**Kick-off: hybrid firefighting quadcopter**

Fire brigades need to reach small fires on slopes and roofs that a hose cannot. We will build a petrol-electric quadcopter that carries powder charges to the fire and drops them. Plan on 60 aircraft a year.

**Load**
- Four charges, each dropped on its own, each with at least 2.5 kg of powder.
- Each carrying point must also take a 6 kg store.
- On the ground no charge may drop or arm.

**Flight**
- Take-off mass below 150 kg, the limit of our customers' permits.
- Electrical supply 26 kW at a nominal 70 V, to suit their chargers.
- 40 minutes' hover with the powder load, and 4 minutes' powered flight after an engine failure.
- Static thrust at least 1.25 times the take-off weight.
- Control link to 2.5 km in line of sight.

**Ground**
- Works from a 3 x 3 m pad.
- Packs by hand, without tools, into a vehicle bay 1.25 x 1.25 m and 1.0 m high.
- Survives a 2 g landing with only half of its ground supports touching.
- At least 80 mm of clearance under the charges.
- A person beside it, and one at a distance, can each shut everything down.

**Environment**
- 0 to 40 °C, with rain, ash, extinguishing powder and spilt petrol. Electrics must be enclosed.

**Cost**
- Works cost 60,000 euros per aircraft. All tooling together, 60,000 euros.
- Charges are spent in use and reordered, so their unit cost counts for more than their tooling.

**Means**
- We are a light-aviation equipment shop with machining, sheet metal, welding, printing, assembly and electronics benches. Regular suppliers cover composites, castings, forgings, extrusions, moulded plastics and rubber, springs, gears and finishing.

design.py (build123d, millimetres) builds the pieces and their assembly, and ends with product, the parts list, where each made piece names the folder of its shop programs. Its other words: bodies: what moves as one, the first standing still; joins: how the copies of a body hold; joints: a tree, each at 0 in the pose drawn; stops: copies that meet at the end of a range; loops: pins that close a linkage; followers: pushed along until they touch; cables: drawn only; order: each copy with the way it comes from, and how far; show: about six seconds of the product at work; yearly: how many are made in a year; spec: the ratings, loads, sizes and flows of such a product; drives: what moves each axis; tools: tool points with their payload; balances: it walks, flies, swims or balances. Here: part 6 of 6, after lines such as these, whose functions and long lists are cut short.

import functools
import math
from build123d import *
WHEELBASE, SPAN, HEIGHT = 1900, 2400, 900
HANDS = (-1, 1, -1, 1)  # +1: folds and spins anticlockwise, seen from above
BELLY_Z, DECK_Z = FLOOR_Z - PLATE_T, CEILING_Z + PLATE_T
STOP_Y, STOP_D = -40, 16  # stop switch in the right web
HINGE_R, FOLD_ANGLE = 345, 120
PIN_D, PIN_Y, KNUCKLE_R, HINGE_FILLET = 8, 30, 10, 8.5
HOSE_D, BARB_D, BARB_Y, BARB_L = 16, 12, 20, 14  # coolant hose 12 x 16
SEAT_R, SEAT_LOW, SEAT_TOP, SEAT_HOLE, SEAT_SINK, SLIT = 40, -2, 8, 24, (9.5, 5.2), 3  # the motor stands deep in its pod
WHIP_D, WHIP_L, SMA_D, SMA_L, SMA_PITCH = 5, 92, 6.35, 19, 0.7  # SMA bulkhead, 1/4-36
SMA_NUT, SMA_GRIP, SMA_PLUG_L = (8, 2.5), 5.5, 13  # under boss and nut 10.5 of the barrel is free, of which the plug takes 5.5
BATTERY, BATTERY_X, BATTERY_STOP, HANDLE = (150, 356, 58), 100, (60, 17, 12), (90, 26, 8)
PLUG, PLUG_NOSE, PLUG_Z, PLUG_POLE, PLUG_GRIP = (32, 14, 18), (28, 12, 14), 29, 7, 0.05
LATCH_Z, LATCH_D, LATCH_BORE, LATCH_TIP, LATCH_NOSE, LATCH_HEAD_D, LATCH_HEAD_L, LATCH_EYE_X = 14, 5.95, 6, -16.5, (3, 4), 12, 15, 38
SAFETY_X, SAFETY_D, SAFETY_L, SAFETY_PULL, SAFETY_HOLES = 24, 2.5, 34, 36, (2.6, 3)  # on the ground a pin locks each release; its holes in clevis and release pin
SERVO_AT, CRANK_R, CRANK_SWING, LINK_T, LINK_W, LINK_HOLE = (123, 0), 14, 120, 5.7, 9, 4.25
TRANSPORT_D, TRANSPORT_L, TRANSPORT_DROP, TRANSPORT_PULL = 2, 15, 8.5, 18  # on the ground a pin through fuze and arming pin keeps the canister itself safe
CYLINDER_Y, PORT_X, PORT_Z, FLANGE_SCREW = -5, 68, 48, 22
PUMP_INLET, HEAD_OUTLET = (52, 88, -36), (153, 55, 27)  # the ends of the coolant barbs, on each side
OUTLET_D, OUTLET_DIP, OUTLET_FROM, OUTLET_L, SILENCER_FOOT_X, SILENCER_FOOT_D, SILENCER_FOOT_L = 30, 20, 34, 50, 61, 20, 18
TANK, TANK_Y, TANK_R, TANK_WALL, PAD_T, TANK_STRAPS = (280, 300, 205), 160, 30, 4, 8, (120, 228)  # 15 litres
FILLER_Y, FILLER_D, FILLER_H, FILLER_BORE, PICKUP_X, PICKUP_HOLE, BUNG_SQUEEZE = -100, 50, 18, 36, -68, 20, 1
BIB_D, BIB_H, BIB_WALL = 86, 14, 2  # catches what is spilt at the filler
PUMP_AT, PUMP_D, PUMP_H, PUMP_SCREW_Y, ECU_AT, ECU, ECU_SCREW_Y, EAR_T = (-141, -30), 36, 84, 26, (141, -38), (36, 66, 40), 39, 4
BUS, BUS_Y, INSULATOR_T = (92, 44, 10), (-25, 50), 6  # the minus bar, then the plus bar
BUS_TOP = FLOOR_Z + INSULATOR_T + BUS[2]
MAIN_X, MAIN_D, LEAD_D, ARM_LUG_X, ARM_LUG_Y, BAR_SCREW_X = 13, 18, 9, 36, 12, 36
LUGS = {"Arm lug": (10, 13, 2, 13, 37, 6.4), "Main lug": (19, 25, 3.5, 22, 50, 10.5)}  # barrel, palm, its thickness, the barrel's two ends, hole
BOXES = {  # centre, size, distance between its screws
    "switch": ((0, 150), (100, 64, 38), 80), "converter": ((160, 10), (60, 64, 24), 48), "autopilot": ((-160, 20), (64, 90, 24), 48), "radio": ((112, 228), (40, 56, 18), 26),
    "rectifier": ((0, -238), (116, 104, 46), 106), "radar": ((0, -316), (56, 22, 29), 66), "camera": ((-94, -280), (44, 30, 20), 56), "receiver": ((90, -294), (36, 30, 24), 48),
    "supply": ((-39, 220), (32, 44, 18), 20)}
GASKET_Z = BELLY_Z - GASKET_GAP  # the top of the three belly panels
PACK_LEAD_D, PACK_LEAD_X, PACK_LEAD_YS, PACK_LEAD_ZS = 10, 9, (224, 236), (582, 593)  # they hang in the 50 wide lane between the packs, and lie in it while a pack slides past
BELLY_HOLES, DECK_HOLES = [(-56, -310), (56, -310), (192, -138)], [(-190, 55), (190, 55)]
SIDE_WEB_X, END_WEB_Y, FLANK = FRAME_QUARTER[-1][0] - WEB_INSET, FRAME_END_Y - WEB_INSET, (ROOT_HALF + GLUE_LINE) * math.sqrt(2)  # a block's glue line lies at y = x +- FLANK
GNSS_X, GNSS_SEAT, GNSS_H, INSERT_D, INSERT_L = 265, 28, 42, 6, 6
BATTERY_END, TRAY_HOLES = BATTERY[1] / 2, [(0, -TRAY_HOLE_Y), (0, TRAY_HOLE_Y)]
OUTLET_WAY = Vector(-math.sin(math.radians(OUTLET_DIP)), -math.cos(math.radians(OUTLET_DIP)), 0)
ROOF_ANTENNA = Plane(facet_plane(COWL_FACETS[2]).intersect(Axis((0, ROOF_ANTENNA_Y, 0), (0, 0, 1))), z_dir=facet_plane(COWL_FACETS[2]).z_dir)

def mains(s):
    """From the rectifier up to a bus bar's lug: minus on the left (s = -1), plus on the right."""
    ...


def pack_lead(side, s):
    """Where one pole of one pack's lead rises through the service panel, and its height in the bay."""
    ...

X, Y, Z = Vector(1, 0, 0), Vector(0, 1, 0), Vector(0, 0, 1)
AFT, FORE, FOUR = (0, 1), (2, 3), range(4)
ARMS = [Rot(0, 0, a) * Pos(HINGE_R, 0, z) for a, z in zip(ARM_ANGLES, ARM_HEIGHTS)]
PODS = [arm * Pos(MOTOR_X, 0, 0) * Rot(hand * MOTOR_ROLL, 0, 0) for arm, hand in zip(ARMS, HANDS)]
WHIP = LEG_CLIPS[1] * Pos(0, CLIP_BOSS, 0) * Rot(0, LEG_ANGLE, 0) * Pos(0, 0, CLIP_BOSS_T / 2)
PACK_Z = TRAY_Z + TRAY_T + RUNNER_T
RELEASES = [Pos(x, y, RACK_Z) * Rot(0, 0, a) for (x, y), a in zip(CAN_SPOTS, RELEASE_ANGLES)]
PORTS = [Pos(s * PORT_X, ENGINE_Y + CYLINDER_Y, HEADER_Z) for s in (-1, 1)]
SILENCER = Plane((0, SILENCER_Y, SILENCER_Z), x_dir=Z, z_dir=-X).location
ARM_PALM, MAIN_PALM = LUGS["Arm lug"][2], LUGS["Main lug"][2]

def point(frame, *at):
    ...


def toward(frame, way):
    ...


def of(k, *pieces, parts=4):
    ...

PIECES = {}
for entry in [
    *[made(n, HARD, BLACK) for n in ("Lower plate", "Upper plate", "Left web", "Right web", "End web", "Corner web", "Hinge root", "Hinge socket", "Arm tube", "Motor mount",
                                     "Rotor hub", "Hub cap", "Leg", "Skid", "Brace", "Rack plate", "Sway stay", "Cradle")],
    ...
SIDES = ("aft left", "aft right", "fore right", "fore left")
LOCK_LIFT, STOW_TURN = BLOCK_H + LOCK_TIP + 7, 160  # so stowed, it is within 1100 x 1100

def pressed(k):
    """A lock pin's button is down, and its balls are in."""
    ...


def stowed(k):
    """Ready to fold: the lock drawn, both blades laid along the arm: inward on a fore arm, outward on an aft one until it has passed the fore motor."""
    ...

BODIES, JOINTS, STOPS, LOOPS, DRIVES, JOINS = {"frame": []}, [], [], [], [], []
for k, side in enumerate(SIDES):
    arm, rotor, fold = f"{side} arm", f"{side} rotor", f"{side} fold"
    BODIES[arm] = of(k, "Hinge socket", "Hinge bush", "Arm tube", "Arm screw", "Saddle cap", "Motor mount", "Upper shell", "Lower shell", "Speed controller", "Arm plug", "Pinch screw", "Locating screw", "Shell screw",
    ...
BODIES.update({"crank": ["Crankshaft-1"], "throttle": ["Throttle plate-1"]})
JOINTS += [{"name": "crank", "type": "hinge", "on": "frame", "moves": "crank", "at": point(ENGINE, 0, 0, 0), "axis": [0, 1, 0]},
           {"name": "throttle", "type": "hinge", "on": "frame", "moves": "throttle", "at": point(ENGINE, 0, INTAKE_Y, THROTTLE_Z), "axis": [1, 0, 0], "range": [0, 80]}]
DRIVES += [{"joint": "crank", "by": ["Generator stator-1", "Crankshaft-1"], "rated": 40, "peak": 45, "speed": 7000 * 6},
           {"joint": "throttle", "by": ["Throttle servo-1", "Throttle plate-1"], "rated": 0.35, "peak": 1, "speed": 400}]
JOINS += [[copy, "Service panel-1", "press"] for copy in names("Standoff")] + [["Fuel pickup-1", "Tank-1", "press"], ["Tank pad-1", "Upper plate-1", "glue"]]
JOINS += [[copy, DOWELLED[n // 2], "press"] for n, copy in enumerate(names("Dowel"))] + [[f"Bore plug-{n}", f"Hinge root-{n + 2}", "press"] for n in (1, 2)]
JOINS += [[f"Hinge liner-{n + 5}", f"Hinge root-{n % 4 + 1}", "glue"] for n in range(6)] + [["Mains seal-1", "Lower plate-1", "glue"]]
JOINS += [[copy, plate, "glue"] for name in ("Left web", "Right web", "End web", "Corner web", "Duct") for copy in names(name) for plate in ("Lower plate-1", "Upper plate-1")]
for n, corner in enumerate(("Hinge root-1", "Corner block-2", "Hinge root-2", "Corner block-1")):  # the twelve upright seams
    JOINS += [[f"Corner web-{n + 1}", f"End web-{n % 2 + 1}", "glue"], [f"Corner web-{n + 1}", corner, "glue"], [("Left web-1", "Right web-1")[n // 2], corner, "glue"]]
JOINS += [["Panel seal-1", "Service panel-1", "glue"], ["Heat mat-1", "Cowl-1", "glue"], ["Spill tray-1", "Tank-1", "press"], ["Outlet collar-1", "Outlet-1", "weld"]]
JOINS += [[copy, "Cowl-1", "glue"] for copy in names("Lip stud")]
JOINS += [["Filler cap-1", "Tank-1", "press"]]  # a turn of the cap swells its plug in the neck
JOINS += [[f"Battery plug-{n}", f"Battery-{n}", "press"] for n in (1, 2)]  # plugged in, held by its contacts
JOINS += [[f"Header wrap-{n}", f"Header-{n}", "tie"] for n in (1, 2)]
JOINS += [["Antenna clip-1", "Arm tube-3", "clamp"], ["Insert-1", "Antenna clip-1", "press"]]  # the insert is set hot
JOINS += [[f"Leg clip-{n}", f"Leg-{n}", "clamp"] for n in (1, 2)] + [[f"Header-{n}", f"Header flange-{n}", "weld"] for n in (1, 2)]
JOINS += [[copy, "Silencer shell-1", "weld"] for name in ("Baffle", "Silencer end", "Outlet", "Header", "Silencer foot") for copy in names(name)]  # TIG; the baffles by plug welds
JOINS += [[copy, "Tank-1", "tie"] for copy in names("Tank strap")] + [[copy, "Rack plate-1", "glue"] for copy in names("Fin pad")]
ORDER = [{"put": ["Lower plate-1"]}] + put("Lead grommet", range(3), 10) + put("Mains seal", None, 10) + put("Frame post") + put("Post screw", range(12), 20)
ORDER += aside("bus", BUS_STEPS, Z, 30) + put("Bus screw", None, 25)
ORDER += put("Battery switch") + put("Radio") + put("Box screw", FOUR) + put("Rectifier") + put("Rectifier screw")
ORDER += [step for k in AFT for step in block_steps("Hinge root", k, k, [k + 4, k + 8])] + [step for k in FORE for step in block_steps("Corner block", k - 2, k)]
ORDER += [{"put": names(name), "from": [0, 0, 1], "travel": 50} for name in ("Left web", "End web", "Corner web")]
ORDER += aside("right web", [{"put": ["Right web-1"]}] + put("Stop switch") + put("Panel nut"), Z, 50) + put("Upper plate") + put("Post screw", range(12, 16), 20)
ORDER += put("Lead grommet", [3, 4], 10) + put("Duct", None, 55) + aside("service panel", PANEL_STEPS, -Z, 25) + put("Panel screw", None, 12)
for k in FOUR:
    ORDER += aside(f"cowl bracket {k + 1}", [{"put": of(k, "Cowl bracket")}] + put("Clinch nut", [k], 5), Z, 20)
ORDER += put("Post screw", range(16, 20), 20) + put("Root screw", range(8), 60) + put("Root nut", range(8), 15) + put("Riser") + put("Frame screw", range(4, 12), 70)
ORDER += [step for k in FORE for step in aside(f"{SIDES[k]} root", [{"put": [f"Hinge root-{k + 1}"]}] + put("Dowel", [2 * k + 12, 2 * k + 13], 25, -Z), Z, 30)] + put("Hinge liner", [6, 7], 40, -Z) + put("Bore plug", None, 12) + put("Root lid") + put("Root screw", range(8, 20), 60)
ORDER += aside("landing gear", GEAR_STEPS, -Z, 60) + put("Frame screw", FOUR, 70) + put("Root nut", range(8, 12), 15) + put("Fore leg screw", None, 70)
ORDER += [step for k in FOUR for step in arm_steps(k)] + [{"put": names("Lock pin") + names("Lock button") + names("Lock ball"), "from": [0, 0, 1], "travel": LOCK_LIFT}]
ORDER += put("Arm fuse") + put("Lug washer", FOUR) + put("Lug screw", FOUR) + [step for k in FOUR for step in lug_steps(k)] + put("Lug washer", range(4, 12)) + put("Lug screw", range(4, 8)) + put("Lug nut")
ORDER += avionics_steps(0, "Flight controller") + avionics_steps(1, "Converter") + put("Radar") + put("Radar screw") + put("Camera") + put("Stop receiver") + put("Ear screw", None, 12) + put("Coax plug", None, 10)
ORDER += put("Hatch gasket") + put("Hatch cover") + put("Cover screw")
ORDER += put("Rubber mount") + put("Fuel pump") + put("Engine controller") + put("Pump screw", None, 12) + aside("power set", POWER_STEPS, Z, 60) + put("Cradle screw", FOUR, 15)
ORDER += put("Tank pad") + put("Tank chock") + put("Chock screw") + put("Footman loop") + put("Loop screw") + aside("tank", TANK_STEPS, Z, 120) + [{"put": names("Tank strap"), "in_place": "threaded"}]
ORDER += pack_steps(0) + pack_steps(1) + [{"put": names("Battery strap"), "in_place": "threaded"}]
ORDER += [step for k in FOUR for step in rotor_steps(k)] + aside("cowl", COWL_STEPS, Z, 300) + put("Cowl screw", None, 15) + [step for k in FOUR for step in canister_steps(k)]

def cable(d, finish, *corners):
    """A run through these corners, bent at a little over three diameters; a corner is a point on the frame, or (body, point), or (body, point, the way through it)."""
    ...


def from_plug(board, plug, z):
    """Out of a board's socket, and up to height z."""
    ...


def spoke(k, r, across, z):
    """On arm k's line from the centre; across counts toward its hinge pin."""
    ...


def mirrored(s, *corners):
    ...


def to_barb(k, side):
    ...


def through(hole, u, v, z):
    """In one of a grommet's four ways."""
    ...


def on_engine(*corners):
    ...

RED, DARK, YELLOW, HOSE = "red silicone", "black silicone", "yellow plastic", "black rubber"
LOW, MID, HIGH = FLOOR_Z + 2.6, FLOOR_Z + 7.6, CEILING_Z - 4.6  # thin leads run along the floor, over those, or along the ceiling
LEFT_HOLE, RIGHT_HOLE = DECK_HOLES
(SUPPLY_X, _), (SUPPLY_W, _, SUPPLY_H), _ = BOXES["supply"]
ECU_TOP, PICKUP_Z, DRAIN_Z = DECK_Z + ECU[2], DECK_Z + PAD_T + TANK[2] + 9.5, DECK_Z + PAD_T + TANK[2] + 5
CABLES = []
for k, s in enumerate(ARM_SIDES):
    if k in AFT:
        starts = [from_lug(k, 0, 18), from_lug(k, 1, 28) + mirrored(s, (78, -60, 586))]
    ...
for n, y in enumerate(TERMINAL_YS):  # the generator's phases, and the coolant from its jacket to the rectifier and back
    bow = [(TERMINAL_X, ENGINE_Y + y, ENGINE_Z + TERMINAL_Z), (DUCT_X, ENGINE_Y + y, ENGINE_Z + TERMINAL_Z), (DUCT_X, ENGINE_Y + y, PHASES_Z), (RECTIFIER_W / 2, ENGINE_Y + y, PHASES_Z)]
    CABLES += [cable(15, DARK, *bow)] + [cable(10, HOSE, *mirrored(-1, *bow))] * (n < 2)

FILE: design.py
for bus, (finish, s) in enumerate(((DARK, -1), (RED, 1))):
    z = BUS_TOP + LUGS["Main lug"][0] / 2 + MAIN_PALM * (1 - bus)
    CABLES += [cable(MAIN_D, finish, *mains(s)), cable(MAIN_D, finish, (s * MAIN_X, BUS_Y[bus] + LUGS["Main lug"][4], z), (s * MAIN_X, 118, z)),
               cable(5, finish, (50, 131 + s * 3, MID), (145 + s * 3, 131 + s * 3, MID), (145 + s * 3, 42, MID)),
               cable(3, finish, (SUPPLY_X + s * 3, 182, 586), (SUPPLY_X + s * 3, 230, 586), (SUPPLY_X + s * 3, 230, GASKET_Z + SUPPLY_H))]
    for side in (-1, 1):  # each pack's plug to the battery switch
        x, (lane, y, top), z = side * BATTERY_X + s * PLUG_POLE, pack_lead(side, s), PACK_Z + PLUG_Z
        CABLES.append(cable(PACK_LEAD_D, finish, (x, BATTERY_END - PLUG_NOSE[1], z), (x, y, z), (lane, y, z), (lane, y, top), (lane, 182, top)))
CABLES += [
    cable(4, RED, (SUPPLY_X - SUPPLY_W / 2, 226, 564), (-90, 226, 564), (-90, 168, LOW), (-160, 116, LOW), (-171, 90, LOW), (-171, 65, LOW)),  # avionics supply to flight controller
    cable(4, RED, (135, 42, LOW), (135, 80, LOW), (-88, 80, LOW), (-96, 55, LOW), (-128, 55, LOW)),  # converter to the flight controller's second input, governor and release board
    cable(5, RED, *from_plug(0, "supply", HIGH), (58, 235, HIGH), (58, 160, HIGH), (130, 106, HIGH), (156, 66, MID), (156, 42, MID)),
    cable(5, RED, *from_plug(1, "supply", 580), (-59, 240, 580), (-59, 200, 580), (-59, 165, MID), (-59, 110, MID), (60, 110, MID), (80, 122, MID), (135, 122, MID), (135, 42, MID)),
    cable(4, DARK, *from_plug(0, "ignition", 587), (64, 266, 587), (64, 232, 587), (64, 200, HIGH), (64, 163, HIGH), (150, 100, HIGH), (158, 58, 588), through(RIGHT_HOLE, -1, 1, 588), through(RIGHT_HOLE, -1, 1, 636),
          (152, 30, 636), (152, ECU_AT[1] + ECU[1] / 2, 636)),  # governor to engine controller, throttle servo, fuel pump, flight controller and stop switch
    cable(3, DARK, *from_plug(0, "sensors", HIGH), (74, 285, HIGH), (74, 168, HIGH), (163, 100, HIGH), (165, 52, 593), through(RIGHT_HOLE, -1, -1, 591), through(RIGHT_HOLE, -1, -1, 631),
          (156, 22, 631), (156, ECU_AT[1] + ECU[1] / 2, 631)),
    cable(3, DARK, *from_plug(0, "throttle", HIGH), (69, 250, HIGH), (69, 165, HIGH), (150, 106, HIGH), (178, 84, 584), (193, 80, 580), through(RIGHT_HOLE, 1, 1, 580), through(RIGHT_HOLE, 1, 1, 700),
          (150, 0, 790), (40, 0, 800), (40, -95, 800)),
    cable(4, DARK, *from_plug(0, "fuel", 584), (10, 280, 584), (-68, 280, 584), (-68, 165, HIGH), (-150, 95, HIGH), (-165, 58, 587), through(LEFT_HOLE, 1, 1, 587), through(LEFT_HOLE, 1, 1, 636),
          (-150, 22, 636), (-150, -14, 636)),
    cable(3, DARK, *from_plug(0, "link", 586), (84, 280, 586), (84, 200, MID), (84, 104, LOW), (-139, 104, LOW), (-139, 65, LOW)),
    cable(3, DARK, *from_plug(0, "stop", HIGH), (79, 290, HIGH), (79, 171, HIGH), (170, 112, HIGH), (170, 50, HIGH + 2), (172, STOP_Y + 40, 592), (160, STOP_Y, 584), (SIDE_WEB_X - 24, STOP_Y, 584)),
    cable(3, DARK, (50, 150, 590), (150, 150, 592), (150, 80, 588), (150, STOP_Y, 588), (172, STOP_Y, 580), (SIDE_WEB_X - 24, STOP_Y, 580)),  # stop switch to battery switch and stop receiver
    cable(4, DARK, (SIDE_WEB_X - 24, STOP_Y, 575), (160, STOP_Y, 575), (160, -96, 578), (128, -132, LOW), (75, -230, LOW), through(BELLY_HOLES[1], 1, 1, 576), through(BELLY_HOLES[1], 1, 1, 540), (72, -305, 540)),
    cable(3, DARK, *from_plug(1, "link", 577), (-76, 240, 577), (-76, 170, LOW), (-145, 112, LOW), (-145, 65, LOW)),  # flight controller to release board, radio, battery switch, rectifier, camera, radar, level sender
    cable(3, DARK, (-151, 65, MID), (-151, 92, MID), (0, 92, MID), (30, 92, LOW), (104, 92, LOW), (104, 200, LOW)),
    cable(3, DARK, (-157, 65, MID), (-157, 98, MID), (-30, 98, MID), (-30, 118, 575)),
    cable(3, DARK, (-162, -25, LOW), (-162, -95, LOW), (-75, -200, LOW), through(BELLY_HOLES[0], 1, 1, 574), through(BELLY_HOLES[0], 1, 1, 542), (-42, -290, 542)),
    cable(3, DARK, (-156, -25, LOW), (-156, -92, LOW), (-68, -198, LOW), through(BELLY_HOLES[0], 1, -1, 579), through(BELLY_HOLES[0], 1, -1, 542), (-28, -316, 542)),
    cable(3, DARK, (-168, -25, LOW), (-168, -98, LOW), (-82, -202, LOW), through(BELLY_HOLES[0], -1, 1, 574), through(BELLY_HOLES[0], -1, 1, 544), (-80, -310, 544), (-80, -295, 544)),
    cable(3, DARK, (-176, 10, GASKET_Z + BOXES["autopilot"][1][2]), (-176, 10, 589), through(LEFT_HOLE, -1, -1, 589), through(LEFT_HOLE, -1, -1, 700), (-156, 120, 790), (-122, 160, PICKUP_Z - 2), (PICKUP_X - 8, TANK_Y, PICKUP_Z)),
    cable(3, DARK, (-186, 65, MID), (-186, 88, MID), (-193, 88, 588), through(LEFT_HOLE, -1, 1, 588), through(LEFT_HOLE, -1, 1, 690), (-156, 180, 796), (-116, 200, 828), (-40, 264, 826), (0, 268, 826), point(ROOF_ANTENNA.location, 0, 0, -7)),  # satellite antennas
    cable(3, DARK, (-163, 65, MID), (-163, 104, MID), (60, 104, MID), (108, 100, MID), (122, 98, LOW), (168, 92, LOW), (168, 52, 570), through(RIGHT_HOLE, 1, -1, 570), through(RIGHT_HOLE, 1, -1, 612), through(RIGHT_HOLE, 1, -1, 645), (184, 50, 668), (188, 142, 700), spoke(2, 300, 34, 716),
          point(ARMS[2], 0, -PIN_Y, 44), *[("fore right arm", point(ARMS[2], *at)) for at in ((70, -10, 30), (GNSS_X - 40, 0, 32), (GNSS_X - 10, 0, 32))]),
    cable(3, DARK, (122, 200, LOW), (122, 150, LOW), (200, 120, LOW), (200, -110, LOW), through(BELLY_HOLES[2], 1, 1, 574), through(BELLY_HOLES[2], 1, 1, 530), (228, -178, 490), (246, -165, 365),
          point(WHIP, 0, 0, -SMA_L - SMA_PLUG_L - 17), point(WHIP, 0, 0, -SMA_L - SMA_PLUG_L)),  # coax
    cable(4, DARK, (132, -50, ECU_TOP), (132, -50, 745), (70, -55, 745), (70, -72, 745)),  # engine controller to both coils, injector and sensors
    cable(4, DARK, (132, -42, ECU_TOP), (132, -42, 700), (60, -30, 700), (-70, -30, 745), (-70, -72, 745)),
    cable(3, DARK, (132, -34, ECU_TOP), (132, -34, 765), (26, -60, 765), (26, -135, 765), (-2, -135, 786)),
    cable(3, DARK, (132, -26, ECU_TOP), (132, -26, 690), (0, -24, 690), (0, -50, 690)),
    cable(8, HOSE, (PICKUP_X, TANK_Y - 8, PICKUP_Z), (PICKUP_X, -30, PICKUP_Z), (PUMP_AT[0], PUMP_AT[1], 780), (*PUMP_AT, DECK_Z + PUMP_H)),  # fuel: tank, pump, injector; the spill tray's drain
    cable(8, HOSE, (PUMP_AT[0] + PUMP_D / 2, -30, 660), (-97, -30, 660), (-97, -30, 778), (-32, -50, 790), (-31, -108, 788), (-16, -130, 786)),
    cable(8, HOSE, (BIB_D / 2 + 10, TANK_Y + FILLER_Y, DRAIN_Z), (128, TANK_Y + FILLER_Y, DRAIN_Z), (150, 66, 796), (153, 110, 690), (185, 139, 682), (232, 139, 682), (232, 139, 540))]
for s, aft, fore in ((-1, 0, 3), (1, 1, 2)):  # coolant on each side: head, fore radiator, aft radiator, pump. Each hose crosses its hinge near the pin, so that the fold takes up no length
    x, y, z = on_engine(HEAD_OUTLET)[0]
    inlet = on_engine(PUMP_INLET)[0]
    CABLES += [cable(HOSE_D, HOSE, *mirrored(s, (x, y, z), (x, y + 12, z), (168, -20, z), (170, 66, 638), (170, 119, 638)), spoke(fore, HINGE_R, 36, 638), *to_barb(fore, 1)),
               cable(HOSE_D, HOSE, *to_barb(fore, -1)[::-1], spoke(fore, HINGE_R + 4, 30, 619), spoke(fore, HINGE_R - 30, 36, 619), *mirrored(s, (170, 119, 619), (170, -119, 619)),
                     spoke(aft, HINGE_R, 36, 619), *to_barb(aft, 1)),
               cable(HOSE_D, HOSE, *to_barb(aft, -1)[::-1], spoke(aft, HINGE_R, 14, 642), *mirrored(s, (134, -114, 642), (inlet[0] + 34, inlet[1], inlet[2]), inlet)),
               cable(5, DARK, *on_engine(*mirrored(s, (84, 56, 60), (176, 56, 60), (176, CYLINDER_Y, 60), (176, CYLINDER_Y, 11))))]  # coil to plug

SPIN = {f"{side} spin": hand for side, hand in zip(SIDES, HANDS)}
STOWED = {joint: value for k in FOUR for joint, value in stowed(k).items()}


def flying(turns, **more):
    return {**{joint: hand * 360 * turns for joint, hand in SPIN.items()}, "crank": 540 * turns, **more}


product = {
    "name": "Hybrid firefighting quadcopter",
    "yearly": 60,
    "pieces": PIECES, "bodies": BODIES, "joins": JOINS, "joints": JOINTS, "stops": STOPS, "loops": LOOPS, "drives": DRIVES, "cables": CABLES, "order": ORDER,
    "followers": [{"joint": f"{SIDES[k]} drop", "between": of(k, "Eye bolt", "Release pin"), "toward": 1} for k in FOUR],  # each canister hangs on its pin, and falls once that is drawn
    "balances": True,
    "tools": [{"on": f"Clevis-{k + 1}", "at": point(RELEASES[k], 0, 0, LATCH_Z), "payload_kg": 6} for k in FOUR],
    "show": [
        {"move": {f"{side} {pin}": pull for side in SIDES for pin, pull in (("safety", SAFETY_PULL), ("transport", TRANSPORT_PULL))}, "seconds": 0.3},
        {"move": flying(1, throttle=70), "seconds": 1},
        {"move": {**flying(2), **{f"{SIDES[k]} release": CRANK_SWING for k in (0, 2)}}, "seconds": 0.7, "steady": True},
        {"move": {**flying(3), **{f"{SIDES[k]} release": CRANK_SWING for k in (1, 3)}}, "seconds": 0.7, "steady": True},
        {"move": {**{joint: hand * 360 * 4 + STOWED[joint] for joint, hand in SPIN.items()}, **{joint: value for k in FOUR for joint, value in pressed(k).items()}, "throttle": 0}, "seconds": 1},
        {"move": {joint: value for joint, value in STOWED.items() if joint not in SPIN}, "seconds": 0.6},
        {"move": {f"{SIDES[k]} fold": FOLD_ANGLE for k in FORE}, "seconds": 0.8},
        {"move": {f"{SIDES[k]} fold": FOLD_ANGLE for k in AFT}, "seconds": 0.8},
        {"move": {f"{SIDES[k]} spin": HANDS[k] * (360 * 4 - STOW_TURN) + STOWED[f"{SIDES[k]} spin"] for k in AFT}, "seconds": 0.7}],
    "spec": {
        "size": [None, None, HEIGHT], "volts": 70, "watts": 26000,
        "grams": 130000 - 11000,  # an estimate: the take-off mass, less 15 litres of fuel
        "flows": [{"of": "exhaust gas", "in": point(port, 0, 0, 2), "out": point(SILENCER, *OUTLET_WAY * (OUTLET_FROM + OUTLET_L - 2)), "bore": 9} for port in PORTS],
        "loads": [{"on": f"Motor mount-{k + 1}", "newtons": 446, "way": toward(PODS[k], Z), "at": point(PODS[k], 0, 0, SEAT_TOP)} for k in FOUR]},  # 45.5 kgf of peak thrust
}
